**Kick-off: heater for switch cabinets**

Cabinet builders need a flat electric fan heater that keeps the air in a switch cabinet above the dew point, so that contacts and electronics stay dry. The customer adds the fan; a separate thermostat switches the supply. We plan 20,000 a year at a works cost below EUR 15.

**Fit.** The heater bolts to an upright panel with four M6 screws and ISO 7089 washers, 146 mm apart across and 27 mm apart in height, driven from the front to 2 Nm. Without its fan it may stand out 190 mm, be 180 mm wide and 50 mm high, and weigh 0.8 kg. A 120 mm axial fan, 150 m³/h in free air, is screwed under it and blows upward. Its four thread-forming M4 screws sit on a 105 mm square. Fan and guard weigh up to 0.6 kg.

**Electrical.** Output is 700 W at 230 V, 50 Hz, and the heater must also run steadily at 253 V. The cabinet has a 6.3 A slow fuse. We want class II, with no earth wire, IP20, and insulation that bears 3 kV for a minute. Any plastic is to be UL 94 V-0.

**Connection.** Supply wires are 2.5 mm² solid, or 1.5 mm² stranded in DIN 46228-4 ferrules, stripped 8 to 12 mm. The fan's wires, from 0.5 mm², leave from the same connection. Connecting and releasing must need no tool and at most 40 N, and must survive a 60 N thumb. Each wire must hold against a 50 N pull.

**Safety.** If the fan stops, nothing may melt or burn, even when one protective device has failed. The fan must keep running when the heat is cut off.

**Environment.** Use is at -10 to +50 °C, storage at -45 to +70 °C.

# The design

**What 700 W and a stopped fan ask for**

At 230 V the heater draws 700 / 230 = 3.04 A. The fan's free flow of 150 m³/h would warm the air by 14 K. Through grilles and fins I expect nearer 100 m³/h, and so about 21 K.

The mechanical loads are small. Heater and fan weigh about 13 N, centred some 64 mm from the panel. Over 27 mm of screw spacing that is 13 x 64 / 27 = 31 N, or 15 N in each upper screw. Tightening matters more: 2 Nm on M6 clamps with about 1.7 kN, or 21 MPa under a 12 mm washer. So the ears are 5.5 mm thick and solid round their holes, and are cored only away from them.

The hard case is the fan stopping at full power.

**The electrics go in front of the air**

The fan needs a 120 mm square. A terminal box beside it would fit in 180 mm of width, but would stand in front of the panel screws, where the driver has to go. In front of the fan, the 190 mm limit leaves 70 mm. I use 45 mm of that for a nose with the terminal and the cut-outs, out of the air stream. The body is 127 mm wide, with an 18 mm ear on each side.

A sheet-steel housing would need an earth or a full insulating lining. Two shells of V-0 glass-filled PA6, with 2.4 mm walls, give the second layer of insulation themselves. Inlet and outlet have 4 mm slots, and the fins lie at least 8 mm behind their outer faces.

**A cartridge in cast fins**

PTC stones limit their own heat, but their output follows the air flow. The customer picks the fan, so 700 W would not be sure. Open resistance wire is cheap, but puts live metal in the stream. I choose a 10 mm cartridge, wound to order, in an aluminium body, where the cartridge's oxide is the basic insulation.

The body has 22 fins on a 20 mm spine, 2.2 mm thick at mid height and at a pitch of 4.7 mm, with about 0.12 m² of surface. Sliced from an extrusion, its gaps would be 48 mm deep and 2.5 mm wide, or 19 to 1, and the 113 mm bore would have to be drilled from the solid. Pressure die casting parts the fins at mid height, so each die half reaches only 14 mm deep. This serves the cost target, as does having all machining on the front face.

The body weighs about 0.42 kg. In copper it would weigh 1.4 kg and break the mass limit alone.

**Two trips on one plate**

The cut-out and the thermal fuse sit on the front end plate, in series with the cartridge. The cartridge's unheated 7 mm stands 5 mm out of the casting, so heating begins 2 mm behind the plate's face.

A bimetal cut-out opens at 160 °C and resets itself. If its contacts weld, a 216 °C fuse opens for good. The 56 K between them is there so that the cut-out's overshoot doesn't spend the fuse. I estimate 180 to 190 °C at the fuse when the fan stops.

The fuse lies in a groove under a sprung steel clip that leans 6° toward the plate when free. The fan's wires join at the terminal, ahead of both devices, so the fan keeps cooling after a trip.

**Holding a hot casting in plastic**

I estimate 185 °C at the spine and 130 °C at the casting's four lugs in 50 °C air. The casting therefore touches the housing only through silicone caps, held in cradles of both shells. Silicone stands that heat and also storage at -45 °C.

The casting grows by about 115 x 21e-6 x 165 = 0.4 mm across its lugs, which the caps absorb. Fins end 3 mm from the side walls, and ribs on the floor keep air from passing round them. The two outer fins at each end are short, to clear the cradles, the fan bosses and the ribs round them.

**A clamp that a finger opens**

Screw terminals need a tool. Each pole gets a tinned brass busbar, a stainless spring and a release tab. A single wide tongue would rest on a 1.8 mm supply wire and leave a 0.8 mm fan wire loose beside it. So the spring has two tongues, each on its own loop.

The tab turns 14° and its toe bends both tongues away. Its tip then lands on the terminal body, which takes the rest of a thumb's force. The tab is PBT, because PA6 softens in damp air. The terminal body is unfilled PA6, so that its latches can bend.

**Leads that can't wander**

Four 0.75 mm² leads join the circuit at 4 A/mm². Their receptacles bear 8 A, more than the cabinet's 6.3 A fuse. The leads are PTFE-insulated for 250 °C, since the fuse's leads run close to the casting. The two long ones are pressed into forks in the lower shell, and ribs of the upper shell close the forks. Nylon ties would not suit the heat.

**Tools for 20,000 a year**

- Shells, terminal body and tabs are injection moulded. Chambers and fork slots open along the pull; slides form the panel holes and wire tunnels.
- The casting is faced, grooved, drilled, reamed and tapped in one set-up.
- Busbars, springs and clip are stamped from strip. Caps are moulded silicone.
- Cartridge, cut-out, fuse, receptacles, screws and rivets are bought. Fuse and cartridge come with leads cut and terminated.

**Closing it up**

1. Slide the cartridge into the casting. Fit cut-out, fuse and clip with M3 screws, plug the short leads on the cut-out and push on the caps.
2. Rivet springs to busbars. Hook the tabs into the terminal body and snap the contacts in from below, which shuts the tabs in.
3. Lay the casting in the lower shell. Only 12 mm lie between the busbar tabs and the cartridge, so plug the terminal in the hand, then lower it and press the leads into their forks.
4. Hook the upper shell at the rear and drive two nose screws. Hooks save two screws, for cost.

**Check against the brief**

- **Size:** met, 169 mm deep, 163 mm wide and 45 mm high, where 190, 180 and 50 mm are allowed. With taller fins the height may reach 50 mm, tolerances included.
- **Mass:** met as drawn, about 0.7 kg of the 0.8 kg allowed. Fins and shells 5 mm taller would add some 21 cm³ of aluminium and 7 cm³ of plastic, or 0.07 kg; that 0.77 kg is still to be checked by weighing.
- **Panel and fan:** met. Holes of 6.6 mm lie at 146 x 27 mm, and four blind M4 holes on the 105 mm square carry 1.5 N each. The 21 MPa from 2 Nm compares with roughly 100 MPa that damp PA6-GF30 bears.
- **700 W and 6.3 A fuse:** met, with 75.6 ohm and 3.04 A, or 3.35 A at 253 V.
- **Steady running at 253 V:** missed as drawn. Output rises to 847 W, and above 40 to 50 °C the cut-out may cycle with a sound fan. A higher set point would eat into the fuse's margin. So before release the fins, and the shells with them, must grow taller, into the 5 mm of height still free, until the cut-out stays shut at 253 V and 50 °C. How much they need, and whether 5 mm is enough, is to be worked out and tested.
- **Stopped fan:** to be tested. I estimate 150 to 160 °C at the grille, and 190 °C if the cut-out has failed; PA6 melts at 220 °C. Both set points depend on this test. A blown fuse means a new heater.
- **Fan runs on after a trip:** met by the circuit.
- **Class II and 3 kV:** no earth is needed by layout; the creepage paths at the release tabs and the voltage are to be tested.
- **IP20:** met, with 4 mm slots and wire entries of 4.2 x 4.8 mm, which keep out the 12 mm test finger.
- **V-0:** the shells, terminal body and tabs are of V-0 grades, but the rating depends on thickness. Whether it covers the 0.4 mm walls between the wire entries and the 0.9 mm tabs is to be checked on the grades' UL cards; the silicone parts are to be tested.
- **Wire sizes:** missed as drawn at 50 °C, for the thickest solid wire. I estimate 2.0 mm of opening, but 1.8 mm at 50 °C, which barely admits 2.5 mm² solid wire, and not one at its upper limit of 1.9 mm. So the tab's swing or its toe must be changed to open the tongues further.
- **No tool, 40 N to open, 60 N thumb:** no tool is needed; the forces are to be tested. I expect 25 N at the tab's tip and more further back, counting on the spring's loop and foot to bend. The tip is 14.3 mm from the axle, so at 9 mm it is already 40 N. If loop and foot bend less, the force could pass 80 N and the spring take a set. Force and stress at full swing are therefore to be worked out before release, and the spring's strip or loop changed to suit.
- **50 N pull:** to be tested. Friction gives only 12 to 27 N; the tongue's sharp edge must bite for the rest. If it slips, its edge and angle must change, as a stiffer spring would make the tab harder to press.
- **Use and storage temperatures:** to be tested.
- **EUR 15:** not costed; that needs prices for the bought parts, mouldings and casting before release. The casting's single set-up and the rear hooks serve it.

One risk stays in assembly. The two busbar receptacles are alike, and swapping them puts both protective devices in the neutral. A power test won't show it, so the lead colours are checked before closing. A check can be missed, so before release the two connections must be changed so that they can't be swapped. A 4.8 mm tab on one pole would do that, but would leave 0.8 mm of the busbar's back on each side of the tab's opening, in place of 1.8 mm, and that back carries the spring's force. A key that spares it is still to be worked out. The model doesn't have this change or the taller fins and shells yet: its two busbar receptacles are still alike, and it is still 45 mm high.

design.py (build123d, millimetres) builds the pieces and their assembly, and ends with product, the parts list, where each made piece names the folder of its shop programs. Its other words: bodies: what moves as one, the first standing still; joins: how the copies of a body hold; joints: a tree, each at 0 in the pose drawn; after: joints that move first; flexible: thin and springy; stops: copies that meet at the end of a range; followers: pushed along until they touch; order: each copy with the way it comes from, and how far; show: about six seconds of the product at work; stands: false if it is held, hung or bolted down; mounted: what a wall, door or bench holds; limbs: a latch, tab or flap that bends as part of its piece; carries: the load of its use; yearly: how many are made in a year; spec: the ratings, loads, sizes and flows of such a product; turn: leaves its place by turning; harnesses: wires and cables with their ends, holds and runs, cut to length. Part 1 of 2:

FILE: design.py
from math import acos, atan2, ceil, degrees, radians, sin, tan

from build123d import *


# Housing: the nose is at y = 0, the face that sits on the panel at y = LENGTH
LENGTH, WIDTH, HEIGHT, SEAM = 169, 127, 45, 22
DRAFT, EDGE_R = 1, 0.8
GROOVE_H, GROOVE_DEEP = 0.5, 0.4  # shadow line along the seam
WALL, RIB, RIB_DRAFT = 2.4, 1.6, 0.5
LIP, LIP_H, PLAY = 1.1, 2, 0.2  # the lip that locates the shells
EAR_SPAN, EAR_T, EAR_H, EAR_R, EAR_ROOT_R = 163, 5.5, 22, 10, 2.5
PANEL_X, PANEL_Z, PANEL_HOLE = 146, 27, 6.6  # four M6 panel screws, ISO 273 medium
EAR_POCKET, EAR_RIM = 2.5, 2  # coring in the back of the ears
HOOK_X, HOOK_W, HOOK_H, BARB, BARB_H = 38, 10, 15, 0.7, 3  # rear snap hooks
STEP_Y, STEP_H = 42, 3  # the underside steps down to the fan seat

# Nose
NOSE_R, CREST, RIPPLE, RIPPLE_DEEP, RIPPLES = 14, 44.7, 7.2, 0.7, 4
CEILING = CREST - WALL
RECESS_W, RECESS_R, LEDGE, LEDGE_Y, RAMP_Y = 56, 1, 32, 8, 28.5
WINDOW_Y, NOTCH_W, NOTCH_Y = 9.5, 8, 14
RAMP_T = 2
SCREW_X, SCREW_Y, WELL = 53, 10, 7.6
SCREW_HOLE, PILOT, PILOT_DEEP, BOSS = 3.8, 2.9, 11.5, 7.6

# Outlet grille
AIR_Y = 105
SLOTS, SLOT_PITCH, SLOT_W = 21, 5.5, 4
SLOT_FROM, SLOT_TO, SLOT_PATCH, SLOT_SHORT, SLOT_CORNER = 0.8, 59.5, 7.5, 47, 57.5
CROSS_PITCH, CROSS_W, CROSS_SUNK, CROSS_H = 15, 1.3, 1, 3.5
BLIND_FROM = 38  # the two rear left slots end in a floor
SQUARE, SQUARE_X, SQUARE_Y, SQUARE_DEEP = 8, 54, 55.5, 0.6
DIMPLE, DIMPLE_DEEP, PIP = 8, 0.7, 3.5

# Fan seat for a 120 mm axial fan: four M4 on a 105 square
FAN_PITCH, INLET = 105, 115
GUARD_RINGS, GUARD_PITCH, GUARD_GAP, SPOKES, SPOKE_W = 8, 5.6, 4, 8, 2.4  # finger guard
FAN_PILOT, FAN_PILOT_DEEP, FAN_BOSS, FAN_BOSS_H = 3.5, 11, 8.5, 13  # for thread-forming M4 screws
DUCT_X, DUCT_Y, DUCT_TOP = 48.3, 45.7, 11  # ribs that keep the air from passing round the fins

# Forks for the two long leads: N's stands in from the front wall, L's from the right one
FORK_N_X, FORK_N_Y, FORK_L_X, FORK_L_Y, FORK_Z = -24, 11, 49, 28, 20  # the seats of their slots
FORK_TOP, PRONG = SEAM + LIP_H, 3.5
FORK_SLOT, FORK_MOUTH, FORK_MOUTH_H, FORK_R = 1.6, 3.4, 1.6, 0.4  # a lead wedges between rounded edges
FORKS = [(Location((FORK_N_X, FORK_N_Y)), FORK_N_Y), (Location((FORK_L_X, FORK_L_Y), 90), WIDTH / 2 - FORK_L_X)]

# Finned body, about the middle of its bore
AXIS_Z = SEAM
FINS, FIN_PITCH, FIN_T, FIN_H, FIN_DRAFT, ROOT_R = 22, 4.7, 2.2, 28, 1.3, 1
FIN_SPAN, SHORT_FINS, SPINE = 116, 2, 20  # the outer fins are as short as the end plates
END_Y, END_T, END_W, FACING = 55, 3.6, 89, 0.6  # end plates; the front one is faced for the cut-outs
LUG_D, LUG_X, LUG_Y, BRIDGE = 5, 57.7, FAN_PITCH / 2, 7  # lugs and screws sit in bridges from the plates to the next fins
CORED, BORE_DRILL, BORE, LEAD_IN = 9.4, 9.8, 10, 0.3  # H7 seat of the cartridge, right through
CAST_END = END_Y + END_T / 2
PAD = FACING - CAST_END
TAPPED = -PAD - (FINS - 1) * FIN_PITCH / 2 + FIN_T / 2
SPACER_D, SPACER_HOLE, SPACER_L, SPACER_END, SPACER_R, SPACER_X = 9, 4.8, 14, 3.7, 2, 61.4
CRADLE_W, CRADLE_D = 12.5, 8.4  # lugs, cradles and side walls squeeze the spacers, which take up the casting's growth

# Element and cut-outs
ROD_D, ROD_L, ROD_OUT = 9.96, 115, 5  # the unheated end stands out, so that the heat begins in the cut-outs' plate
FLANGE_T, FLANGE_D, FLANGE_EAR, FLANGE_X = 1, 14, 7, 13  # the cartridge's welded fixing flange
LEAD_D, LEAD_GAP, LEAD_L = 2, 4, 4  # sleeves keep the leads straight where they leave the seal
FUSE_D, FUSE_L, FUSE_UP, FUSE_SUNK = 6, 34, 10.5, 1.2  # a 4 x 11 can and its crimps in a sleeve, bedded in a groove
FLAG_L, FLAG_T, FLAG_OUT, FLAG_NIP, BARREL = 6.4, 2, 5.6, 0.15, 2.8
BOOT_T, BOOT_LAP = 0.6, 1  # their boots reach past the crimp
CLIP_X, CLIP_W, CLIP_T, CLIP_R, CLIP_FOOT, CLIP_LIP = 24, 14, 0.3, 1.8, 4.5, 1  # its edges lie beyond the fuse's can
CLIP_NIP, CLIP_PRELOAD = 0.1, 6  # it beds in the fuse's sleeve; free, it leans so many degrees toward the pad
CLIP_JAW, CLIP_TOP = (FUSE_D + CLIP_T) / 2 - CLIP_NIP, FUSE_D - FUSE_SUNK + CLIP_T / 2 - CLIP_NIP
CLIP_PATH = [(-CLIP_FOOT, CLIP_T / 2), (FUSE_UP - CLIP_JAW, CLIP_T / 2), (FUSE_UP - CLIP_JAW, CLIP_TOP),
             (FUSE_UP + CLIP_JAW, CLIP_TOP), (FUSE_UP + CLIP_JAW, CLIP_LIP)]
M3, M3_PITCH, M3_HOLE, PAD_SCREW_L = 3, 0.5, 3.4, 6

# Cut-out, a half-inch disc switch as sold
CUTOUT_CAP = 16.2  # cap's brim
CUTOUT_CAP_H = 4.5  # top of the cap's collar
CUTOUT_BODY = 15  # body diameter
CUTOUT_BODY_H = 13  # top of the body
CUTOUT_TOP = 22  # top of the tabs
CUTOUT_TAB = 6.3  # tab width
CUTOUT_TAB_T = 0.8  # tab thickness
CUTOUT_PITCH = 24  # between the screws
CUTOUT_HOLE = 3.4  # screw hole
CUTOUT_LONG = 32  # length over the bracket
CUTOUT_X, CUTOUT_EAR, CUTOUT_TABS = -25, 0.9, 12
PAD_SCREWS = [CUTOUT_X - CUTOUT_PITCH / 2, CUTOUT_X + CUTOUT_PITCH / 2, FLANGE_X, CLIP_X]

# Terminal: N on the centre line, L to its right
POLE = 10
POLES, TERMINAL_X, TERMINAL_W, TERMINAL_FRONT = [0, POLE], POLE / 2, 2 * POLE, 0.2
# Entries for solid wire to 2.5 mm2, stripped 8 to 12, and 1.5 mm2 in a DIN 46228-4 ferrule: collar 4 across, tube 8 to 12 long
ENTRY_PITCH, ENTRY_W, ENTRY_H, ENTRY_Z = 4.6, 4.2, 4.8, 28.5
COLLAR_STOP, GUIDE_END, GUIDE_Z = 13.5, 14.6, 25.5  # each wire has its own tunnel, which ends in a funnel at the clamp
TUNNEL = [(TERMINAL_FRONT, ENTRY_Z, ENTRY_W, ENTRY_H), (COLLAR_STOP, ENTRY_Z, 4.1, 4.3), (GUIDE_END, 28.15, 2.5, 2.7)]  # y, z, wide, high
PIT_D, PIT_Z, SPLIT_W = 1.1, 25.9, 0.5  # a blind hole under each pair of entries, a groove between the poles
TERMINAL_BACK, TERMINAL_FOOT, SEAT_RIBS, SEAT_TOP = 24.2, 6.4, [7, 20], 10
STOP_X, STOP_L, STOP_LAP = 9, 8, 3  # two ribs behind the terminal's foot and one behind its top
CHAMBER_W, CHAMBER_FRONT, CHAMBER_BACK = 8.2, 4.2, 22.8
LATCH_W, LATCH_H, LATCH_GAP, TANG_W, TANG_L = 5.2, 10, 1, 2.4, 0.9  # an arm of each chamber snaps over the busbar's tang
FLARE = 2 * (LEDGE - TERMINAL_FOOT) * tan(radians(RIB_DRAFT))
BUS_T, BUS_R, BUS_W, BUS_FRONT, BUS_BACK = 0.8, 0.8, 7.8, 4.3, CHAMBER_BACK  # half-hard strip
BUS_FLOOR, BUS_ROOF, ROOF_FRONT, ROOF_NOTCH, ROOF_NOTCH_R = 9, 29.5, GUIDE_END + PLAY, 5.2, 0.4  # inner faces of the busbar
BUS_PATH = [(BUS_FRONT, BUS_FLOOR - BUS_T / 2), (BUS_BACK - BUS_T / 2, BUS_FLOOR - BUS_T / 2),
            (BUS_BACK - BUS_T / 2, BUS_ROOF + BUS_T / 2), (ROOF_FRONT, BUS_ROOF + BUS_T / 2)]
K_FACTOR = 0.43
TAIL_W, TAIL_Z, TAIL_TO, TAIL_GAP, TAIL_CHAMFER = 2.8, 26, TERMINAL_BACK + 7.2, 0.7, 0.5  # 2.8 x 0.8 tab, IEC 61210
DETENT_D, DETENT_AT = 1.2, 1.6  # the receptacle latches in this hole
TAIL_ROOT, BUS_BEND = TAIL_Z + BUS_T / 2 + BUS_R, radians(90) * (BUS_R + K_FACTOR * BUS_T)
TAIL_FLAT = BUS_BEND + TAIL_TO - BUS_BACK - BUS_R
RIVET_Y, RIVET_D, RIVET_HOLE, RIVET_HEAD, RIVET_HEAD_H = 14, 2, 2.1, 3.5, 1.2  # fixes the spring's foot to the busbar
# Spring and clip are of EN 10151 1.4310 +C1500 strip, with a proof stress of 1350 MPa or more
SPRING_T, SPRING_R, SPRING_W, TONGUE_ANGLE, PRELOAD = 0.6, 3, BUS_W, 52, 5
SLIT, SLIT_Y, STEM_GAP, STEM_GAP_L = 0.8, 10.5, 2.4, 11.5  # the slit runs round the loop, and widens for the tab's stem
LOOP_R = SPRING_R + SPRING_T
LOOP = Vector(0, BUS_FRONT + LOOP_R, BUS_FLOOR + LOOP_R)
ALONG, ACROSS = Vector(0, 1, 0).rotate(Axis.X, TONGUE_ANGLE), Vector(0, 0, 1).rotate(Axis.X, TONGUE_ANGLE)
TONGUE_ROOT = LOOP + ACROSS * LOOP_R
TONGUE_L = (BUS_ROOF - TONGUE_ROOT.Z) / ALONG.Z
TONGUE_TIP = TONGUE_ROOT + ALONG * TONGUE_L
BUS_CORNER = BUS_BACK - BUS_T - BUS_R
SPRING_HEEL = BUS_CORNER - PLAY
TAB_TIP, TAB_KNEE, TAB_W, TAB_NECK, TAB_T, TAB_CROWN = 1.5, 11.8, 7.6, 5.6, 0.9, (12.8, 35.7)
TAB_SWING, TAB_LIFT = 14, 3  # pressed, its tip meets the terminal body; lifted, its stem does
AXLE, AXLE_D, AXLE_L, BEARING_L, BEARING_TOP = Vector(0, 15.8, LEDGE), 1.6, 8, 4, 32.9
TAB_HUB = [(10, 33.5), (13, 32.2), (14.3, 31.9), (15, 31), (19.3, 31), (19.3, 34), (14.1, 34.5)]  # y, z
NECK_BED, NECK_ROOF = [(9.5, LEDGE), (13, 31.3), (AXLE.Y, 31.3)], 34.95  # room under and over the hub
TOE_R, TOE_AT, STEM_T, STEM_BACK = 1, 9.9, 1.8, 19.1  # the stem passes between the two wires, the toe lies across both tongues
STEM = [(17, 21.5), (STEM_BACK, GUIDE_Z), (STEM_BACK, LEDGE), (GUIDE_END + PLAY, LEDGE), (GUIDE_END + PLAY, 27.2), (12.9, 24.9)]  # y, z
TOE = TONGUE_ROOT + ALONG * TOE_AT + ACROSS * TOE_R
TAB_TIP_Z = LEDGE + (AXLE.Y - TAB_TIP) * tan(radians(TAB_SWING))

SIDES = (-1, 1)
CORNERS = [(sx, sy) for sy in SIDES for sx in SIDES]
SCREWS = [(s * SCREW_X, SCREW_Y) for s in SIDES]
FAN_SCREWS = [(sx * FAN_PITCH / 2, AIR_Y + sy * FAN_PITCH / 2) for sx, sy in CORNERS]
ON_BASE = (Align.CENTER, Align.CENTER, Align.MIN)
HANGING = (Align.CENTER, Align.CENTER, Align.MAX)


def block(x, y, wide, long, root, tip, draft=RIB_DRAFT):
    """A rib or pocket that narrows from the height root to the height tip."""
    with BuildPart() as part:
        with BuildSketch(Plane((x, y, root), (1, 0, 0), (0, 0, tip - root))):
            Rectangle(wide, long)
        extrude(amount=abs(tip - root), taper=draft)
    return part.part


def post(x, y, d, root, tip, draft=RIB_DRAFT):
    """A boss or cored hole that narrows from the height root to the height tip."""
    with BuildPart() as part:
        with Locations(Plane((x, y, root), (1, 0, 0), (0, 0, tip - root))):
            Cone(d / 2, d / 2 - abs(tip - root) * tan(radians(draft)), abs(tip - root), align=ON_BASE)
    return part.part


def strip(corners, thick, radius, wide):
    """Bent strip whose middle runs through corners (y, z)."""
    with BuildPart() as part:
        with BuildLine(Plane.YZ) as path:
            FilletPolyline(*corners, radius=radius + thick / 2)
        start, heading = Vector(0, *corners[0]), Vector(0, *corners[1])
        with BuildSketch(Plane(start, (1, 0, 0), heading - start)):
            Rectangle(wide, thick)
        sweep(path=path.wire())
    return part.part


def flange(root, tip):
    """The pair of ears of one shell, flat on the panel side."""
    with BuildPart() as part:
        with BuildSketch(Plane.XY.offset(root)) as plan:
            with Locations((0, LENGTH)):
                Rectangle(EAR_SPAN, 2 * EAR_T)
                Rectangle(WIDTH, 4 * EAR_T)
            fillet([v for v in plan.vertices().group_by(Axis.Y)[1] if abs(v.X) < PANEL_X / 2], EAR_ROOT_R)
        extrude(amount=abs(tip - root), taper=DRAFT)
        ends = part.edges().group_by(Axis.Z)[-1].sort_by(Axis.X)
        fillet([ends[0], ends[-1]], EAR_R)
        split(bisect_by=Plane.XZ.offset(-LENGTH))
        if tip < root:
            mirror(about=Plane.XY.offset(root), mode=Mode.REPLACE)
    return part.part


def ear_cores(way):
    """Panel holes and coring of the upper (1) or lower (-1) ears."""
    with BuildPart() as part:
        back = Plane((0, LENGTH, SEAM), (1, 0, 0), (0, -1, 0))
        hole = (PANEL_X / 2, way * PANEL_Z / 2)
        with BuildSketch(back) as pocket:
            with Locations(((WIDTH + EAR_SPAN) / 4 - EAR_RIM / 2, way * EAR_H / 2)):
                Rectangle((EAR_SPAN - WIDTH) / 2 - EAR_RIM, EAR_H - 2 * EAR_RIM)
            with Locations(Vector(hole) + Vector(1, way) * (EAR_H / 2 - PANEL_HOLE / 2 - WALL)):
                RectangleRounded(EAR_H, EAR_H, PANEL_HOLE / 2 + WALL, mode=Mode.SUBTRACT)
            fillet([v for v in pocket.vertices() if (Vector(v) - Vector(hole)).length > PANEL_HOLE], 1)
        extrude(amount=EAR_POCKET, taper=DRAFT)
        with BuildSketch(back):
            with Locations(hole):
                Circle(PANEL_HOLE / 2)
        extrude(amount=EAR_T)
        mirror(about=Plane.YZ)
    return part.part


def cradles(root):
    """Four braced ribs, from a shell's floor nearly to the heater's middle, that hold the spacers"""
    way, reach = 1 if root > SEAM else -1, (WIDTH - WALL - FAN_PITCH) / 2
    with BuildPart() as part:
        for (sx, sy), (x, y) in zip(CORNERS, FAN_SCREWS):
            add(block(x, y, RIB, CRADLE_W, root, AXIS_Z + way * PLAY))
            add(block(x + sx * reach / 2, y, reach, RIB, root, AXIS_Z + way * CRADLE_W / 2))
            with Locations((x, y, AXIS_Z)):
                Cylinder(CRADLE_D / 2, 2 * RIB, rotation=(0, 90, 0), mode=Mode.SUBTRACT)
    return part.part


def duct():
    """A wall on the floor's step and one round each fan boss, close to the fins"""
    side, end = (WIDTH - WALL) / 2 - DUCT_X + RIB / 2, LENGTH - AIR_Y - RIB - DUCT_Y
    with BuildPart() as part:
        add(block(0, STEP_Y + WALL / 2, WIDTH - WALL, RIB, WALL, DUCT_TOP))
        for sx, sy in CORNERS:
            add(block(sx * (WIDTH - WALL - side) / 2, AIR_Y + sy * DUCT_Y, side, RIB, WALL, DUCT_TOP))
            add(block(sx * DUCT_X, AIR_Y + sy * (DUCT_Y + end / 2), RIB, end, WALL, DUCT_TOP))
    return part.part


def lead_rib(reach, root, tip):
    """A rib across the way of a lead that lies reach inside a shell's outer face"""
    inside = reach - WALL + LIP / 2
    return block(0, (PRONG - inside) / 2, RIB, PRONG + inside, root, tip)


def fork(reach):
    """A rib with a flared slot that a lead is pressed into"""
    deep = FORK_TOP - FORK_Z
    throat = deep - FORK_MOUTH_H
    half = [(FORK_SLOT / 2, 0), (FORK_SLOT / 2 + throat * tan(radians(DRAFT)), throat), (FORK_MOUTH / 2, deep)]
    with BuildPart() as part:
        add(lead_rib(reach, STEP_H + WALL, FORK_TOP))
        with BuildSketch(Plane((0, 0, FORK_Z), (0, 1, 0), (1, 0, 0))):
            with BuildLine():
                flanks = Polyline(*half, *[(-y, z) for y, z in reversed(half)])
                TangentArc(flanks @ 1, flanks @ 0, tangent=flanks % 1)
            make_face()
        extrude(amount=RIB, both=True, mode=Mode.SUBTRACT)
        fillet([e for e in part.edges(Select.NEW) if abs(e.center().X) > FORK_R], FORK_R)
    return part.part


def terminal_stop(x, front, root, tip):
    """A rib with a lead-in that backs the terminal when a wire is pushed in"""
    with BuildPart() as part:
        add(block(x, front + STOP_L / 2, RIB, STOP_L, root, tip))
        chamfer(part.edges().filter_by(Axis.X).sort_by_distance((x, front, tip))[0], EDGE_R)
    return part.part


def recess(grow):
    """The ledge and ramp in the nose, grown by a wall."""
    slope = atan2(CREST - LEDGE, RAMP_Y - LEDGE_Y)
    foot, low, high = LEDGE_Y + grow * tan(slope / 2), LEDGE - grow, HEIGHT + 5
    with BuildPart() as part:
        with BuildSketch(Plane.YZ):
            Polygon((-1, low), (foot, low), (foot + (high - low) / tan(slope), high), (-1, high), align=None)
        extrude(amount=RECESS_W, both=True)
        add(block(0, 0, RECESS_W + 1 + 2 * grow, LENGTH, high, SEAM, 2 * DRAFT), mode=Mode.INTERSECT)
        fillet([e for e in part.edges() if abs(e.center().X) > 1 and e.center().Y > 0 and e.center().Z < HEIGHT], RECESS_R + grow)
    return part.part


def upper_room(wall):
    """The hollow of the upper shell."""
    with BuildPart() as part:
        add(block(0, LENGTH / 2, WIDTH - 2 * wall, LENGTH - 2 * wall, SEAM, CREST - wall, DRAFT))
        fillet(part.edges().group_by(Axis.Z)[-1].sort_by(Axis.Y)[0], NOSE_R - wall)
        fillet(part.edges().filter_by_position(Axis.Z, SEAM + 1, HEIGHT), EDGE_R)
        add(recess(wall - WALL + RAMP_T), mode=Mode.SUBTRACT)
    return part.part


def terminal_window():
    """The opening for the terminal's face and its two tabs."""
    with BuildPart() as part:
        add(block(TERMINAL_X, 0, TERMINAL_W + 3 * PLAY, 2 * WINDOW_Y, SEAM, CEILING))
        for x in POLES:
            add(block(x, 0, NOTCH_W + PLAY, 2 * NOTCH_Y + PLAY, SEAM, CEILING))
    return part.part


def grille():
    """Two rows of slots, shorter at the corners and round the centre patch."""
    places = {}
    for column in range(-(SLOTS // 2), SLOTS // 2 + 1):
        for row in SIDES:
            from_edge = SLOTS // 2 - abs(column)
            start = SLOT_PATCH if abs(column) < 2 else SLOT_FROM
            end = SLOT_SHORT if from_edge < 2 else SLOT_CORNER if (from_edge, row) == (2, 1) else SLOT_TO
            places.setdefault(end - start, []).append((column * SLOT_PITCH, row * (start + end) / 2))
    with BuildPart() as part:
        with BuildSketch(Plane((0, AIR_Y, HEIGHT), (-1, 0, 0), (0, 0, -1))):
            for length, middles in places.items():
                with Locations(middles):
                    SlotOverall(length, SLOT_W, rotation=90)
        extrude(amount=HEIGHT - CEILING, taper=DRAFT)
    return part.part


def hook_windows():
    """The openings in the rear wall that the barbs catch in."""
    with BuildPart() as part:
        with BuildSketch(Plane.XZ.offset(-LENGTH)):
            with Locations([(s * HOOK_X, SEAM + HOOK_H + (BARB_H + PLAY) / 2) for s in SIDES]):
                Rectangle(HOOK_W + 3 * PLAY, BARB_H + 2 * PLAY)
        extrude(amount=WALL - LIP, taper=DRAFT)
    return part.part


def upper_form():
    """The outside of the upper shell, before it is hollowed."""
    lean = tan(radians(DRAFT))
    with BuildPart() as part:
        with BuildSketch(Plane.YZ):
            with BuildLine():
                rise = CREST - SEAM - NOSE_R * (1 - sin(radians(DRAFT)))
                edge = Line((0, SEAM), (rise * lean, SEAM + rise))
                edge = JernArc(edge @ 1, edge % 1, NOSE_R, DRAFT - 90)
                crest = (edge @ 1).X
                for k in range(2 * RIPPLES - 1):
                    edge = TangentArc(edge @ 1, (crest + (2 * k + 1) * RIPPLE / 4, CREST - RIPPLE_DEEP / 2), tangent=edge % 1)
                edge = TangentArc(edge @ 1, (crest + (RIPPLES - 0.5) * RIPPLE, CREST - RIPPLE_DEEP), tangent=edge % 1)
                edge = JernArc(edge @ 1, edge % 1, HEIGHT - CREST + RIPPLE_DEEP, 60)  # step up to the grille
                edge = JernArc(edge @ 1, edge % 1, HEIGHT - CREST + RIPPLE_DEEP, -60)
                Polyline(edge @ 1, (LENGTH, HEIGHT), (LENGTH, SEAM), (0, SEAM))
            make_face()
        extrude(amount=WIDTH, both=True)
        add(block(0, LENGTH / 2, WIDTH, 2 * LENGTH, SEAM, HEIGHT + 1, DRAFT), mode=Mode.INTERSECT)
        fillet([e for e in part.edges() if abs(e.center().X) > SCREW_X and e.center().Z > SEAM + 1 and e.center().Y < LENGTH - 1], EDGE_R)
        add(flange(SEAM, SEAM + EAR_H))
        add(recess(0), mode=Mode.SUBTRACT)
    return part.part


def make_upper_shell():
    rebate, cross_top = WALL - LIP - PLAY, HEIGHT - CROSS_SUNK
    with BuildPart() as shell:
        add(upper_form())
        add(upper_room(WALL), mode=Mode.SUBTRACT)
        with BuildSketch(Plane((0, LENGTH / 2, SEAM))):  # takes the lower shell's lip
            RectangleRounded(WIDTH - 2 * rebate, LENGTH - 2 * rebate, EDGE_R + LIP)
        extrude(amount=LIP_H + 2 * PLAY, taper=RIB_DRAFT, mode=Mode.SUBTRACT)
        add([block(s * HOOK_X, LENGTH - rebate - WALL, HOOK_W + 1, 2 * WALL, SEAM, SEAM + HOOK_H + BARB_H + 1) for s in SIDES], mode=Mode.SUBTRACT)
        add([hook_windows(), ear_cores(1), terminal_window()], mode=Mode.SUBTRACT)
        add(block(TERMINAL_X, 0, TERMINAL_W + 3 * PLAY, 2 * TERMINAL_BACK, SEAM, LEDGE + PLAY), mode=Mode.SUBTRACT)
        add(block(TERMINAL_X, AXLE.Y, TERMINAL_W, RIB, BEARING_TOP + WALL, BEARING_TOP + PLAY / 2))  # keeps the tabs' axles in
        add([block(x, AXLE.Y, TAB_NECK + 4 * PLAY, 2 * BEARING_L, LEDGE, NECK_ROOF) for x in POLES], mode=Mode.SUBTRACT)
        add(block(TERMINAL_X, TERMINAL_BACK - RIB, TERMINAL_W, RIB, CEILING, LEDGE) & upper_room(WALL / 2))  # holds the terminal down
        add(terminal_stop(TERMINAL_X, TERMINAL_BACK, CEILING, LEDGE - STOP_LAP) & upper_room(WALL / 2))
        add(block(TERMINAL_X, TERMINAL_BACK, RIB, 2 * RIB, CEILING, LEDGE) & upper_room(WALL / 2))  # ties the two ribs
        add([place * lead_rib(reach, CEILING, FORK_TOP + 2 * PLAY) & upper_room(WALL / 2) for place, reach in FORKS])  # these shut the forks
        add([post(x, y, WELL + 2 * RIB, HEIGHT, SEAM) & upper_room(WALL / 2) for x, y in SCREWS])
        add([post(x, y, WELL, HEIGHT, SEAM + WALL) for x, y in SCREWS], mode=Mode.SUBTRACT)
        with Locations((0, 0, SEAM)), Locations(SCREWS):
            Cylinder(SCREW_HOLE / 2, WALL, align=ON_BASE, mode=Mode.SUBTRACT)
        for sx, sy in CORNERS:  # the rear left square is the deepest
            with BuildSketch(Plane((sx * SQUARE_X, AIR_Y + sy * SQUARE_Y, HEIGHT), z_dir=(0, 0, -1))):
                RectangleRounded(SQUARE, SQUARE, EDGE_R)
            extrude(amount=SQUARE_DEEP * (2 if (sx, sy) == (-1, 1) else 1), taper=DRAFT, mode=Mode.SUBTRACT)
        add(post(0, AIR_Y, DIMPLE, HEIGHT, HEIGHT - DIMPLE_DEEP, 45), mode=Mode.SUBTRACT)
        add([post(0, AIR_Y, PIP, HEIGHT - DIMPLE_DEEP, HEIGHT), cradles(CEILING)])
        add(grille(), mode=Mode.SUBTRACT)
        add([block(0, AIR_Y + s * k * CROSS_PITCH, columns * SLOT_PITCH, CROSS_W, CEILING, tip, DRAFT)
             for k, columns in ((1, SLOTS), (2, SLOTS), (3, SLOTS - 4)) for s in SIDES for tip in (cross_top, cross_top - CROSS_H)])
        with Locations((-SLOTS * SLOT_PITCH / 2, AIR_Y + BLIND_FROM, CEILING)):
            Box(2 * SLOT_PITCH, SLOT_SHORT - BLIND_FROM + 1, cross_top - CEILING, align=Align.MIN)
    return shell.part


def lower_room(wall):
    """The hollow of the lower shell, from the top of its lip."""
    with BuildPart() as part:
        add(block(0, LENGTH / 2, WIDTH - 2 * wall, LENGTH - 2 * wall, SEAM + LIP_H, WALL, DRAFT))
        add(block(0, 0, 2 * WIDTH, 2 * (STEP_Y + wall), 0, STEP_H + wall, DRAFT), mode=Mode.SUBTRACT)
        fillet(part.edges().filter_by_position(Axis.Z, 0, SEAM), EDGE_R)
    return part.part


def make_lower_shell():
    rim, lip_in, floor = SEAM - GROOVE_H, WALL - LIP, STEP_H + WALL
    with BuildPart() as shell:
        add(block(0, LENGTH / 2, WIDTH, LENGTH, rim, 0, DRAFT))
        add(block(0, 0, 2 * WIDTH, 2 * STEP_Y, 0, STEP_H, DRAFT), mode=Mode.SUBTRACT)
        fillet([e for e in shell.edges() if e.center().Y < 1 and abs(e.center().X) > 1], EDGE_R)
        add(flange(rim, SEAM - EAR_H))
        with BuildSketch(Plane.XY.offset(rim)) as land:  # set back, for the shadow line
            with Locations((0, LENGTH)):
                Rectangle(WIDTH, LENGTH, align=(Align.CENTER, Align.MAX))
                Rectangle(EAR_SPAN, EAR_T, align=(Align.CENTER, Align.MAX))
            fillet(land.vertices().group_by(Axis.Y)[1].sort_by(Axis.X)[1:3], EAR_ROOT_R)
            fillet(land.vertices().group_by(Axis.Y)[0], EDGE_R)
            offset(amount=-GROOVE_DEEP)
        extrude(amount=GROOVE_H)
        with BuildSketch(Plane.XY.offset(SEAM)):
            with Locations((0, LENGTH / 2)):
                RectangleRounded(WIDTH - 2 * lip_in, LENGTH - 2 * lip_in, EDGE_R + LIP)
            with Locations((TERMINAL_X, 0)):
                Rectangle(TERMINAL_W + 3 * PLAY, 4 * WALL, mode=Mode.SUBTRACT)
        extrude(amount=LIP_H)
        back, catch = LENGTH - lip_in, SEAM + HOOK_H  # the lip rises into two snap hooks
        with BuildSketch(*[Plane.YZ.offset(s * HOOK_X) for s in SIDES]):
            Polygon((back - LIP, SEAM + LIP_H), (back, SEAM + LIP_H), (back, catch), (back + BARB, catch), (back + BARB, catch + 0.6),
                    (back - 0.1, catch + BARB_H), (back - LIP + PLAY, catch + BARB_H), align=None)
        extrude(amount=HOOK_W / 2, both=True)
        add([lower_room(WALL), ear_cores(-1)], mode=Mode.SUBTRACT)
        add([post(x, y, BOSS, floor, SEAM) for x, y in SCREWS] + [post(x, y, FAN_BOSS, WALL, FAN_BOSS_H) for x, y in FAN_SCREWS])
        fillet([e for e in shell.edges().filter_by_position(Axis.Z, 1, floor + 1) if e.is_closed], EDGE_R)
        add([block(x, (y + WALL / 2) / 2, RIB, y - WALL / 2, floor, SEAM - 3) for x, y in SCREWS] + [cradles(WALL), duct()])
        add([place * fork(reach) for place, reach in FORKS])
        add([post(x, y, BOSS - 2 * RIB, STEP_H, SEAM - PILOT_DEEP - RIB) for x, y in SCREWS], mode=Mode.SUBTRACT)
        add([post(x, y, PILOT, SEAM, SEAM - PILOT_DEEP) for x, y in SCREWS], mode=Mode.SUBTRACT)
        # The fan's holes are blind, so that its screws can't reach the casting
        add([post(x, y, FAN_PILOT, 0, FAN_PILOT_DEEP) for x, y in FAN_SCREWS], mode=Mode.SUBTRACT)
        # The terminal's pocket, and ribs that enter its chambers and carry the busbars
        add([block(TERMINAL_X, y, TERMINAL_W + 6, RIB, floor, SEAT_TOP) for y in SEAT_RIBS])
        add([block(TERMINAL_X, y, TERMINAL_W + FLARE + 2 * PLAY, 2 * RIB, SEAT_TOP, TERMINAL_FOOT) for y in SEAT_RIBS], mode=Mode.SUBTRACT)
        add([block(x + s * (BUS_W - RIB - 2 * PLAY) / 2, (CHAMBER_FRONT + CHAMBER_BACK) / 2, RIB, CHAMBER_BACK - CHAMBER_FRONT, floor, BUS_FLOOR - BUS_T)
             for x in POLES for s in SIDES])
        add([terminal_stop(TERMINAL_X + s * STOP_X, TERMINAL_BACK + PLAY, floor, SEAT_TOP) for s in SIDES])
        add(post(0, AIR_Y, DIMPLE, 0, DIMPLE_DEEP, 45), mode=Mode.SUBTRACT)
        add(post(0, AIR_Y, PIP, DIMPLE_DEEP, 0))
        with BuildSketch(Plane((0, AIR_Y, 0))):  # guarded inlet
            for k in range(GUARD_RINGS):
                Circle(INLET / 2 - k * GUARD_PITCH)
                Circle(INLET / 2 - k * GUARD_PITCH - GUARD_GAP, mode=Mode.SUBTRACT)
            with PolarLocations(INLET / 2, SPOKES):
                Rectangle(INLET, SPOKE_W, mode=Mode.SUBTRACT)
        extrude(amount=WALL, taper=DRAFT, mode=Mode.SUBTRACT)
    return shell.part


def finned_casting():
    """The finned body as it leaves the die."""
    lug_root = (END_W - BRIDGE) / 2
    with BuildPart() as body:
        with BuildSketch():
            with GridLocations(0, FIN_PITCH, 1, FINS):
                Rectangle(END_W, FIN_T)
            with GridLocations(0, FIN_PITCH, 1, FINS - 2 * SHORT_FINS):
                Rectangle(FIN_SPAN, FIN_T)
            with GridLocations(0, 2 * END_Y, 1, 2):
                Rectangle(END_W, END_T)
        extrude(amount=FIN_H / 2, taper=FIN_DRAFT)
        with Locations(Plane.XZ):
            Cylinder(SPINE / 2, 2 * END_Y, 180, align=(Align.CENTER, Align.MIN, Align.CENTER))
        fillet([e for e in body.edges() if e.geom_type != GeomType.LINE and abs(e.center().X) < 1], ROOT_R)
        bridges = [(sx * lug_root, sy * LUG_Y) for sx, sy in CORNERS] + [(x, -LUG_Y) for x in PAD_SCREWS]
        add([block(x, y, BRIDGE, BRIDGE, 0, BRIDGE / 2, FIN_DRAFT) for x, y in bridges])
        fillet([e for e in body.edges(Select.NEW) if e.center().Z > EDGE_R and FLANGE_X + BRIDGE < abs(e.center().X) < lug_root + 1], EDGE_R)
        mirror(about=Plane.XY)
        with GridLocations(lug_root + LUG_X, 2 * LUG_Y, 2, 2):
            Cylinder(LUG_D / 2, LUG_X - lug_root, rotation=(0, 90, 0))
        chamfer([e for e in body.edges().filter_by(GeomType.CIRCLE) if abs(e.center().X) > LUG_X - 1], 2 * LEAD_IN)
        for s in SIDES:
            with Locations(Plane((0, s * CAST_END, 0), (1, 0, 0), (0, -s, 0))):
                add(post(0, 0, CORED, 0, CAST_END, FIN_DRAFT), mode=Mode.SUBTRACT)
    return body.part


def make_finned_body():
    fuse = (CLIP_X, PAD + FUSE_SUNK - FUSE_D / 2, FUSE_UP)
    face = Plane.XZ.offset(-PAD)
    with BuildPart() as body:
        add(finned_casting())
        split(bisect_by=face, keep=Keep.BOTTOM)
        with Locations(face):
            CounterSinkHole(BORE / 2, BORE / 2 + LEAD_IN, counter_sink_angle=90)
            with Locations([(x, 0) for x in PAD_SCREWS]):
                Hole(M3 / 2, TAPPED + PLAY)
        with BuildSketch(Plane(fuse)):
            SlotCenterToCenter(FUSE_L, FUSE_D)
            split(bisect_by=Plane.XZ)
        revolve(axis=Axis(fuse, (1, 0, 0)), mode=Mode.SUBTRACT)
    return body.part


def make_spacer():
    """A rubber cap that grips its lug."""
    with BuildPart() as spacer:
        Cylinder(SPACER_D / 2, SPACER_L, align=ON_BASE)
        fillet(spacer.edges().sort_by(Axis.Z)[0], SPACER_R)
        with Locations((0, 0, SPACER_L)):
            Hole(SPACER_HOLE / 2, SPACER_L - SPACER_END)
    return spacer.part


def facing_front(x, y, z):
    """A sketch plane on the terminal, whose normal runs in with the wires."""
    return Plane((x, y, z), (-1, 0, 0), (0, 1, 0))


def terminal_entries():
    """Wire tunnels, blind holes, the groove between the poles, and the slits and eyes of the latches."""
    with BuildPart() as part:
        for pole, side in CORNERS:
            for y, z, wide, high in TUNNEL:
                with BuildSketch(facing_front((pole * POLE + side * ENTRY_PITCH) / 2, y, z)):
                    SlotOverall(high, wide, rotation=90)
            loft(ruled=True)
        with BuildSketch(facing_front(0, TERMINAL_FRONT, PIT_Z)):
            with GridLocations(POLE, 0, 2, 1):
                Circle(PIT_D / 2)
            Rectangle(SPLIT_W, LEDGE, align=(Align.CENTER, Align.MIN))
        extrude(amount=2 * SPLIT_W, taper=3 * DRAFT)
        with BuildSketch(*[facing_front(s * POLE / 2, WALL, TERMINAL_FOOT) for s in SIDES]):
            with GridLocations(LATCH_W + LATCH_GAP, 0, 2, 1):
                SlotOverall(2 * LATCH_H, LATCH_GAP, rotation=90)
            with Locations((0, BUS_FLOOR - BUS_T / 2 - TERMINAL_FOOT)):
                Rectangle(TANG_W + 3 * PLAY, BUS_T + 2 * PLAY)
        extrude(amount=CHAMBER_FRONT - WALL, taper=DRAFT)
    return part.part


def terminal_chambers():
    """One room for each pole, open below, with a ramp on the latch and a slot for the busbar's tab."""
    roof, bevel = BUS_ROOF + BUS_T + PLAY, TONGUE_TIP + ACROSS * 1.5 * PLAY
    low, high = bevel + ALONG * (GUIDE_Z - bevel.Z) / ALONG.Z, bevel + ALONG * (GUIDE_END - bevel.Y) / ALONG.Y
    with BuildPart() as part:
        for x in (-POLE / 2, POLE / 2):
            add(block(x, (CHAMBER_FRONT + CHAMBER_BACK) / 2, CHAMBER_W + FLARE, CHAMBER_BACK - CHAMBER_FRONT + FLARE, TERMINAL_FOOT, roof))
            add(block(x, TERMINAL_BACK, TAIL_W + 2.7, 3 * WALL, TERMINAL_FOOT, TAIL_Z + BUS_T, 3 * DRAFT))
            add(block(x, BUS_FRONT, TANG_W + 2 * TANG_L, 2 * TANG_L + PLAY, TERMINAL_FOOT, TERMINAL_FOOT + 1.2, 35))
        with BuildSketch(Plane.YZ):  # the tunnels' block, which backs the tongues when a wire is pulled
            Polygon((0, GUIDE_Z), (low.Y, low.Z), (high.Y, high.Z), (GUIDE_END, LEDGE), (0, LEDGE), align=None)
        extrude(amount=POLE, both=True, mode=Mode.SUBTRACT)
    return part.part


def make_terminal_body():
    poles = [Plane.YZ.offset(s * POLE / 2) for s in SIDES]
    with BuildPart() as body:
        add(block(0, 0, TERMINAL_W + FLARE, 2 * TERMINAL_BACK, TERMINAL_FOOT, LEDGE))
        split(bisect_by=Plane.XZ.offset(-TERMINAL_FRONT), keep=Keep.BOTTOM)
        with Locations((0, 0, SEAM + PLAY)):  # steps back behind the lower shell's wall
            Box(2 * TERMINAL_W, 2 * (WALL + 2 * PLAY), SEAM, align=HANGING, mode=Mode.SUBTRACT)
        add(block(0, AXLE.Y, TERMINAL_W, BEARING_L, LEDGE, BEARING_TOP))
        add(terminal_chambers(), mode=Mode.SUBTRACT)
        add(terminal_entries(), mode=Mode.SUBTRACT)
        add([block(s * POLE / 2, (GUIDE_END + CHAMBER_BACK) / 2, TAB_NECK + 2 * PLAY, CHAMBER_BACK - GUIDE_END, BEARING_TOP, BUS_ROOF, 0)
             for s in SIDES], mode=Mode.SUBTRACT)  # the tabs' stems and toes go in here
        with BuildSketch(*poles):  # seats of the axles
            with Locations((AXLE.Y, AXLE.Z + 1)):
                SlotCenterToCenter(2, AXLE_D + PLAY, rotation=90)
        extrude(amount=AXLE_L / 2 + PLAY, both=True, mode=Mode.SUBTRACT)
        with BuildSketch(*poles):
            Polygon(*NECK_BED, (AXLE.Y, NECK_ROOF), align=None)
        extrude(amount=TAB_NECK / 2 + PLAY, both=True, mode=Mode.SUBTRACT)
    return body.part


def make_release_tab():
    with BuildPart() as tab:
        with BuildSketch(Plane.YZ) as side:
            Polygon((TAB_TIP, TAB_TIP_Z), *TAB_HUB, TAB_CROWN, (TAB_TIP, TAB_TIP_Z + TAB_T), align=None)
            fillet(side.vertices().sort_by_distance(TAB_CROWN)[:2], 1)
        extrude(amount=TAB_W / 2, both=True, taper=RIB_DRAFT)
        with BuildSketch() as plan:
            half = [(TAB_W / 2, TAB_TIP), (TAB_NECK / 2, TAB_KNEE), (TAB_NECK / 2, CHAMBER_BACK)]
            Polygon(*half, *[(-x, y) for x, y in reversed(half)], align=None)
            fillet(plan.vertices().group_by(Axis.Y)[0], EDGE_R)
        extrude(amount=HEIGHT, mode=Mode.INTERSECT)
        with BuildSketch(Plane.YZ):
            Polygon((TOE.Y, TOE.Z + TOE_R), (TOE.Y, TOE.Z - TOE_R), *STEM, align=None)
        extrude(amount=STEM_T / 2, both=True)
        with Locations(AXLE):
            Cylinder(AXLE_D / 2, AXLE_L, rotation=(0, 90, 0))
        with Locations(TOE):
            Cylinder(TOE_R, TAB_NECK, rotation=(0, 90, 0))
    return tab.part


def make_busbar():
    """A C-frame that takes the spring's force itself; its back stops the wires."""
    back, relief = BUS_BACK - BUS_T / 2, TAIL_ROOT + PLAY
    with BuildPart() as bar:
        add(strip(BUS_PATH, BUS_T, BUS_R, BUS_W))
        with Locations((0, BUS_FRONT, BUS_FLOOR)):
            Box(TANG_W, 2 * TANG_L, BUS_T, align=HANGING)
        with BuildSketch(Plane((0, ROOF_FRONT, BUS_ROOF))):  # clears the tab's stem
            RectangleRounded(STEM_GAP, 2 * ROOF_NOTCH, ROOF_NOTCH_R)
        extrude(amount=BUS_T, mode=Mode.SUBTRACT)
        with Locations((0, back, relief)):  # the tab is cut from the back and bent out
            Box(TAIL_W + 2 * TAIL_GAP, BUS_T, PLAY + TAIL_FLAT + TAIL_GAP, align=HANGING, mode=Mode.SUBTRACT)
        add(strip([(back, relief), (back, TAIL_Z), (TAIL_TO, TAIL_Z)], BUS_T, BUS_R, TAIL_W))
        chamfer(bar.edges().filter_by(Axis.Z).group_by(Axis.Y)[-1], TAIL_CHAMFER)
        with Locations((0, TAIL_TO - DETENT_AT, TAIL_Z)):
            Hole(DETENT_D / 2)
        with Locations((0, RIVET_Y, BUS_FLOOR)):
            Hole(RIVET_HOLE / 2, BUS_T)
    return bar.part


def make_clamp_spring():
    """Two tongues, each on its own loop, that share only the riveted foot."""
    low, tip = BUS_FLOOR + SPRING_T / 2, TONGUE_TIP - ACROSS * SPRING_T / 2
    apex = tip - ALONG * (tip.Z - low) / ALONG.Z
    with BuildPart() as spring:
        add(strip([(SPRING_HEEL, low), (apex.Y, low), (tip.Y, tip.Z)], SPRING_T, SPRING_R, SPRING_W))
        with BuildSketch(Plane(tip, ALONG, ACROSS)):
            SlotOverall(2 * STEM_GAP_L, STEM_GAP)
        extrude(amount=SPRING_T, both=True, mode=Mode.SUBTRACT)
        with BuildSketch():
            SlotOverall(2 * SLIT_Y, SLIT, rotation=90)
        extrude(amount=BUS_ROOF, mode=Mode.SUBTRACT)
        with Locations((0, RIVET_Y, BUS_FLOOR + SPRING_T)):
            Hole(RIVET_HOLE / 2, SPRING_T)
    return spring.part


def make_rivet():
    grip = BUS_T + SPRING_T
    with BuildPart() as rivet:
        with BuildSketch(Plane.XZ):
            with BuildLine():
                dome = TangentArc((0, RIVET_HEAD_H), (RIVET_HEAD / 2, 0), tangent=(1, 0))
                Polyline(dome @ 1, (RIVET_D / 2, 0), (RIVET_D / 2, -grip / 2), (0, -grip / 2), dome @ 0)
            make_face()
        revolve(axis=Axis.Z)
        mirror(about=Plane.XY.offset(-grip / 2))
    return rivet.part


def make_fuse_clip():
    """Presses the sleeved fuse on the casting."""
    with BuildPart() as clip:
        add(strip(CLIP_PATH, CLIP_T, CLIP_R, CLIP_W))
        Hole(M3_HOLE / 2)
    return clip.part


def make_cartridge():
    with BuildPart() as rod:
        with Locations((0, 0, ROD_OUT)):
            Cylinder(ROD_D / 2, ROD_L, align=HANGING)
        chamfer(rod.edges().sort_by(Axis.Z)[0], LEAD_IN)
        with BuildSketch():  # the flange sets its depth and takes the screw
            Circle(FLANGE_D / 2)
            SlotCenterPoint((FLANGE_X / 2, 0), (FLANGE_X, 0), FLANGE_EAR)
            with Locations((FLANGE_X, 0)):
                Circle(M3_HOLE / 2, mode=Mode.SUBTRACT)
        extrude(amount=FLANGE_T)
    return rod.part


def make_cartridge_leads():
    """The sleeved start of the two leads, which are swaged into the cartridge."""
    with BuildPart() as leads:
        with GridLocations(LEAD_GAP, 0, 2, 1):
            Cylinder(LEAD_D / 2, LEAD_L, align=ON_BASE)
    return leads.part


def make_cutout_body():
    with BuildPart() as body:
        with Locations((0, 0, 0.6)):
            Cylinder(CUTOUT_BODY / 2 - 0.4, CUTOUT_BODY_H - 0.6, align=(Align.CENTER, Align.CENTER, Align.MIN))
        with Locations((0, 0, CUTOUT_CAP_H)):
            Cylinder(CUTOUT_BODY / 2, CUTOUT_BODY_H - CUTOUT_CAP_H, align=(Align.CENTER, Align.CENTER, Align.MIN))
        fillet(body.edges().group_by(Axis.Z)[-1], 0.4)
        with Locations((0, 0, CUTOUT_BODY_H)):
            Box(1.6, CUTOUT_BODY - 2, 3, align=(Align.CENTER, Align.CENTER, Align.CENTER))  # the rib between the tabs
    return body.part


def make_cutout_cap():
    with BuildPart() as cap:
        Cylinder(CUTOUT_CAP / 2, 1.5, align=(Align.CENTER, Align.CENTER, Align.MIN))
        fillet(cap.edges().group_by(Axis.Z)[0], 0.5)
        Cylinder(CUTOUT_BODY / 2 + 0.2, CUTOUT_CAP_H, align=(Align.CENTER, Align.CENTER, Align.MIN))  # the collar, crimped on the body
        with Locations((0, 0, 0.6)):
            Cylinder(CUTOUT_BODY / 2 - 0.4, CUTOUT_CAP_H, align=(Align.CENTER, Align.CENTER, Align.MIN), mode=Mode.SUBTRACT)
    return cap.part


def make_cutout_bracket():
    a, b, c = CUTOUT_CAP / 2 + 0.3, CUTOUT_CAP / 2 + 1.1, CUTOUT_LONG / 2
    with BuildPart() as bracket:
        with BuildSketch(Plane.XZ):  # seen from the side: the ring lies on the brim, the ears step down to the surface
            with BuildLine():
                Polyline((-c, 0.1), (-b, 0.1), (-a, 1.5), (a, 1.5), (b, 0.1), (c, 0.1), (c, 0.9), (b + 0.3, 0.9), (a + 0.3, 2.3), (-a - 0.3, 2.3), (-b - 0.3, 0.9), (-c, 0.9), close=True)
            make_face()
        extrude(amount=15, both=True)
        with BuildSketch():
            with BuildSketch(mode=Mode.PRIVATE) as rounds:
                Circle(CUTOUT_CAP / 2 + 1.6)
                with Locations((-CUTOUT_PITCH / 2, 0), (CUTOUT_PITCH / 2, 0)):
                    Circle((CUTOUT_LONG - CUTOUT_PITCH) / 2)
            make_hull(rounds.sketch.edges())
            Circle(CUTOUT_BODY / 2 + 0.35, mode=Mode.SUBTRACT)
            with Locations((-CUTOUT_PITCH / 2, 0), (CUTOUT_PITCH / 2, 0)):
                Circle(CUTOUT_HOLE / 2, mode=Mode.SUBTRACT)
        extrude(amount=5, mode=Mode.INTERSECT)
    return bracket.part


def make_cutout_tabs():
    with BuildPart() as tabs:
        for s in (-1, 1):
            with Locations((s * 3.9, 0, CUTOUT_BODY_H + CUTOUT_TAB_T / 2)):
                Box(5, CUTOUT_TAB, CUTOUT_TAB_T)
            with Locations((s * 3.4, 0, CUTOUT_BODY_H)):
                Cylinder(1.5, 1.5, align=(Align.CENTER, Align.CENTER, Align.MIN))  # rivet
            with Locations((s * (6.4 - CUTOUT_TAB_T / 2), 0, CUTOUT_BODY_H)):
                Box(CUTOUT_TAB_T, CUTOUT_TAB, CUTOUT_TOP - CUTOUT_BODY_H, align=(Align.CENTER, Align.CENTER, Align.MIN))
            with Locations(Location((s * 6, 0, CUTOUT_TOP - 4), (0, 90, 0))):
                Cylinder(0.9, 3, mode=Mode.SUBTRACT)  # the receptacle snaps in this hole
        chamfer(tabs.edges().group_by(Axis.Z)[-1].filter_by(Axis.X), 1)
    return tabs.part


def make_thermal_fuse():
    with BuildPart() as fuse:
        Cylinder(FUSE_D / 2, FUSE_L, rotation=(0, 90, 0))
    return fuse.part


def make_receptacle(tab):
    """Flag receptacle that pinches its tab: the tab's tip is at the origin and points along y, the wire leaves along x."""
    with BuildPart() as flag:
        with Locations((0, -FLAG_L / 2, 0)):
            Box(tab + 1, FLAG_L, FLAG_T)
            Box(tab, FLAG_L, BUS_T - FLAG_NIP, mode=Mode.SUBTRACT)
            Box(tab / 3, FLAG_L, FLAG_T, align=ON_BASE, mode=Mode.SUBTRACT)  # parts the two sprung jaws
        with Locations((tab / 2 + FLAG_OUT, -FLAG_L / 2, 0)):
            Cylinder(BARREL / 2, FLAG_OUT - 2 * PLAY, rotation=(0, 90, 0), align=HANGING)
    return flag.part


def make_boot(tab):
    """Covers a receptacle and its crimp, and is open toward the tab and the wire"""
    with BuildPart() as boot:
        for wall, mode in ((BOOT_T, Mode.ADD), (0, Mode.SUBTRACT)):
            with Locations((0, (wall - FLAG_L) / 2, 0)):
                Box(tab + 1 + 2 * wall, FLAG_L + wall, FLAG_T + 2 * wall, mode=mode)
            with Locations((tab / 2 + FLAG_OUT + BOOT_LAP, -FLAG_L / 2, 0)):
                Cylinder(BARREL / 2 + wall, FLAG_OUT + BOOT_LAP + wall, rotation=(0, 90, 0), align=HANGING, mode=mode)
    return boot.part


def make_screw(d, length, head, high, point, tip):
    with BuildPart() as screw:
        with BuildSketch(Plane.XZ) as section:
            Polygon((0, -length), (tip / 2, -length), (d / 2, point - length), (d / 2, 0), (head / 2, 0), (head / 2, high), (0, high), align=None)
            fillet(section.vertices().sort_by_distance((head, high))[0], high / 2)
            chamfer(section.vertices().sort_by_distance((head, 0))[0], 0.15)
        revolve(axis=Axis.Z)
        with Locations((0, 0, high)):  # cross recess
            Box(d, d / 5, high, mode=Mode.SUBTRACT)
            Box(d / 5, d, high, mode=Mode.SUBTRACT)
    return screw.part


PAD_Y = AIR_Y + PAD
FLAG_Y = PAD_Y - CUTOUT_TOP
# The leads leave the terminal to the left and right, and the cut-out downward and upward
BUSBAR_FLAGS = [Location((x, TAIL_TO, TAIL_Z), (0, turn, 0)) for x, turn in zip(POLES, (180, 0))]
CUTOUT_FLAGS = [Location((CUTOUT_X + s * CUTOUT_TABS / 2, FLAG_Y, AXIS_Z), (180, s * 90, 0)) for s in SIDES]


def on_pad(x, up=0, proud=0):
    return Location((x, PAD_Y - proud, AXIS_Z + up), (90, 0, 0))

if __name__ == "__main__":
    spacer, busbar, spring, rivet, tab = make_spacer(), make_busbar(), make_clamp_spring(), make_rivet(), make_release_tab()
    small_flag, large_flag = make_receptacle(TAIL_W), make_receptacle(CUTOUT_TAB)
    small_boot, large_boot = make_boot(TAIL_W), make_boot(CUTOUT_TAB)
    housing_screw, pad_screw = make_screw(3.5, 13, 6.6, 2.9, 2.8, 0.7), make_screw(M3, PAD_SCREW_L, 5, 2, 0.35, 2.3)
    assembly = Compound(children=[
        Location() * make_lower_shell(),  # Lower shell-1
        Location() * make_upper_shell(),  # Upper shell-1
        *[Location((x, y, SEAM + WALL)) * housing_screw for x, y in SCREWS],  # Housing screw
        Location((0, AIR_Y, AXIS_Z)) * make_finned_body(),  # Finned body-1
        *[Location((sx * SPACER_X, AIR_Y + sy * LUG_Y, AXIS_Z), (0, -sx * 90, 0)) * spacer for sx, sy in CORNERS],  # Spacer
        on_pad(0) * make_cartridge(),  # Cartridge heater-1
        on_pad(0, 0, ROD_OUT) * make_cartridge_leads(),  # Cartridge leads-1
        on_pad(CUTOUT_X) * make_cutout_cap(),  # Cut-out cap-1
        on_pad(CUTOUT_X) * make_cutout_body(),  # Cut-out body-1
        on_pad(CUTOUT_X) * make_cutout_bracket(),  # Cut-out bracket-1
        on_pad(CUTOUT_X) * make_cutout_tabs(),  # Cut-out tabs-1
        on_pad(CLIP_X, FUSE_UP, FUSE_D / 2 - FUSE_SUNK) * make_thermal_fuse(),  # Thermal fuse-1
        on_pad(CLIP_X) * make_fuse_clip(),  # Fuse clip-1
        *[on_pad(x, 0, under) * pad_screw for x, under in zip(PAD_SCREWS, (CUTOUT_EAR, CUTOUT_EAR, FLANGE_T, CLIP_T))],  # Pad screw
        Location((TERMINAL_X, 0, 0)) * make_terminal_body(),  # Terminal body-1
        *[Location((x, 0, 0)) * busbar for x in POLES],  # Busbar
        *[Location((x, 0, 0)) * spring for x in POLES],  # Clamp spring
        *[Location((x, RIVET_Y, BUS_FLOOR + SPRING_T)) * rivet for x in POLES],  # Rivet
        *[Location((x, 0, 0)) * tab for x in POLES],  # Release tab
        *[place * small_flag for place in BUSBAR_FLAGS],  # Busbar receptacle
        *[place * small_boot for place in BUSBAR_FLAGS],  # Busbar boot
        *[place * large_flag for place in CUTOUT_FLAGS],  # Cut-out receptacle
        *[place * large_boot for place in CUTOUT_FLAGS],  # Cut-out boot
    ])


def lead_end(unit, at, out):
    return {"on": unit, "by": "lead", "at": at, "out": out}


def busbar_end(k, side):
    return {"on": f"Busbar-{k}", "drawn": f"Busbar receptacle-{k}", "by": f"flag {TAIL_W}",
            "at": [POLES[k - 1] + side * SMALL_OUT, SMALL_Y, TAIL_Z], "out": [side, 0, 0], "keyed": "blue from the left, brown from the right"}


def cutout_end(k, side):
    return {"on": "Cut-out tabs-1", "drawn": f"Cut-out receptacle-{k}", "by": f"flag {CUTOUT_TAB}",
            "at": [CUTOUT_X + side * CUTOUT_TABS / 2, LARGE_Y, AXIS_Z + side * LARGE_OUT], "out": [0, 0, side]}


def fork_hold(x, y, along):
    return {"by": "Lower shell-1", "at": [x, y, FORK_Z], "along": along, "after": "@terminal"}


def copies(name, count):
    return [f"{name}-{k + 1}" for k in range(count)]


UP, DOWN, LEFT, RIGHT, FRONT, REAR = [0, 0, 1], [0, 0, -1], [-1, 0, 0], [1, 0, 0], [0, -1, 0], [0, 1, 0]
SMALL_OUT, LARGE_OUT = TAIL_W / 2 + FLAG_OUT, CUTOUT_TAB / 2 + FLAG_OUT
SMALL_Y, LARGE_Y = TAIL_TO - FLAG_L / 2, FLAG_Y + FLAG_L / 2
FUSE_Y, FUSE_Z, LEADS_Y = PAD_Y + FUSE_SUNK - FUSE_D / 2, AXIS_Z + FUSE_UP, PAD_Y - ROD_OUT - LEAD_L
PRESSED = AXLE + (TOE - AXLE).rotate(Axis.X, TAB_SWING) - LOOP
TONGUE_SWING = TONGUE_ANGLE + 90 - degrees(atan2(PRESSED.Z, PRESSED.Y) + acos((LOOP_R + TOE_R) / PRESSED.length))
NAMED_POLES = list(zip((1, 2), "NL", POLES))
CARTRIDGE = "cartridge heater 10 x 115 with fixing flange, 230 V 700 W"  # wound to order: unheated 7 at the leads and 5 at the tip, 22 W/cm2
CUTOUT = "ceramic bimetal disc thermostat, 160 C, opens when hot, 10 A"
FUSE = "one-shot thermal fuse 216 C, 10 A 250 V, with crimped leads, in a 1 mm silicone sleeve, 4 kV"
SMALL_FLAG = "insulated crimp flag terminal 2.8 x 0.8, latching, for 0.5 to 1 mm2, 8 A 250 V"
LARGE_FLAG = "insulated crimp flag terminal 6.3 x 0.8, latching, for 0.5 to 1 mm2, 8 A 250 V"
AMPS, WIRE = 3.04, "0.75 mm2 PTFE 600 V"  # stranded, nickel-plated copper for 250 C

product = {
    "name": "Enclosure fan heater 230 V 700 W",
    "yearly": 20000,
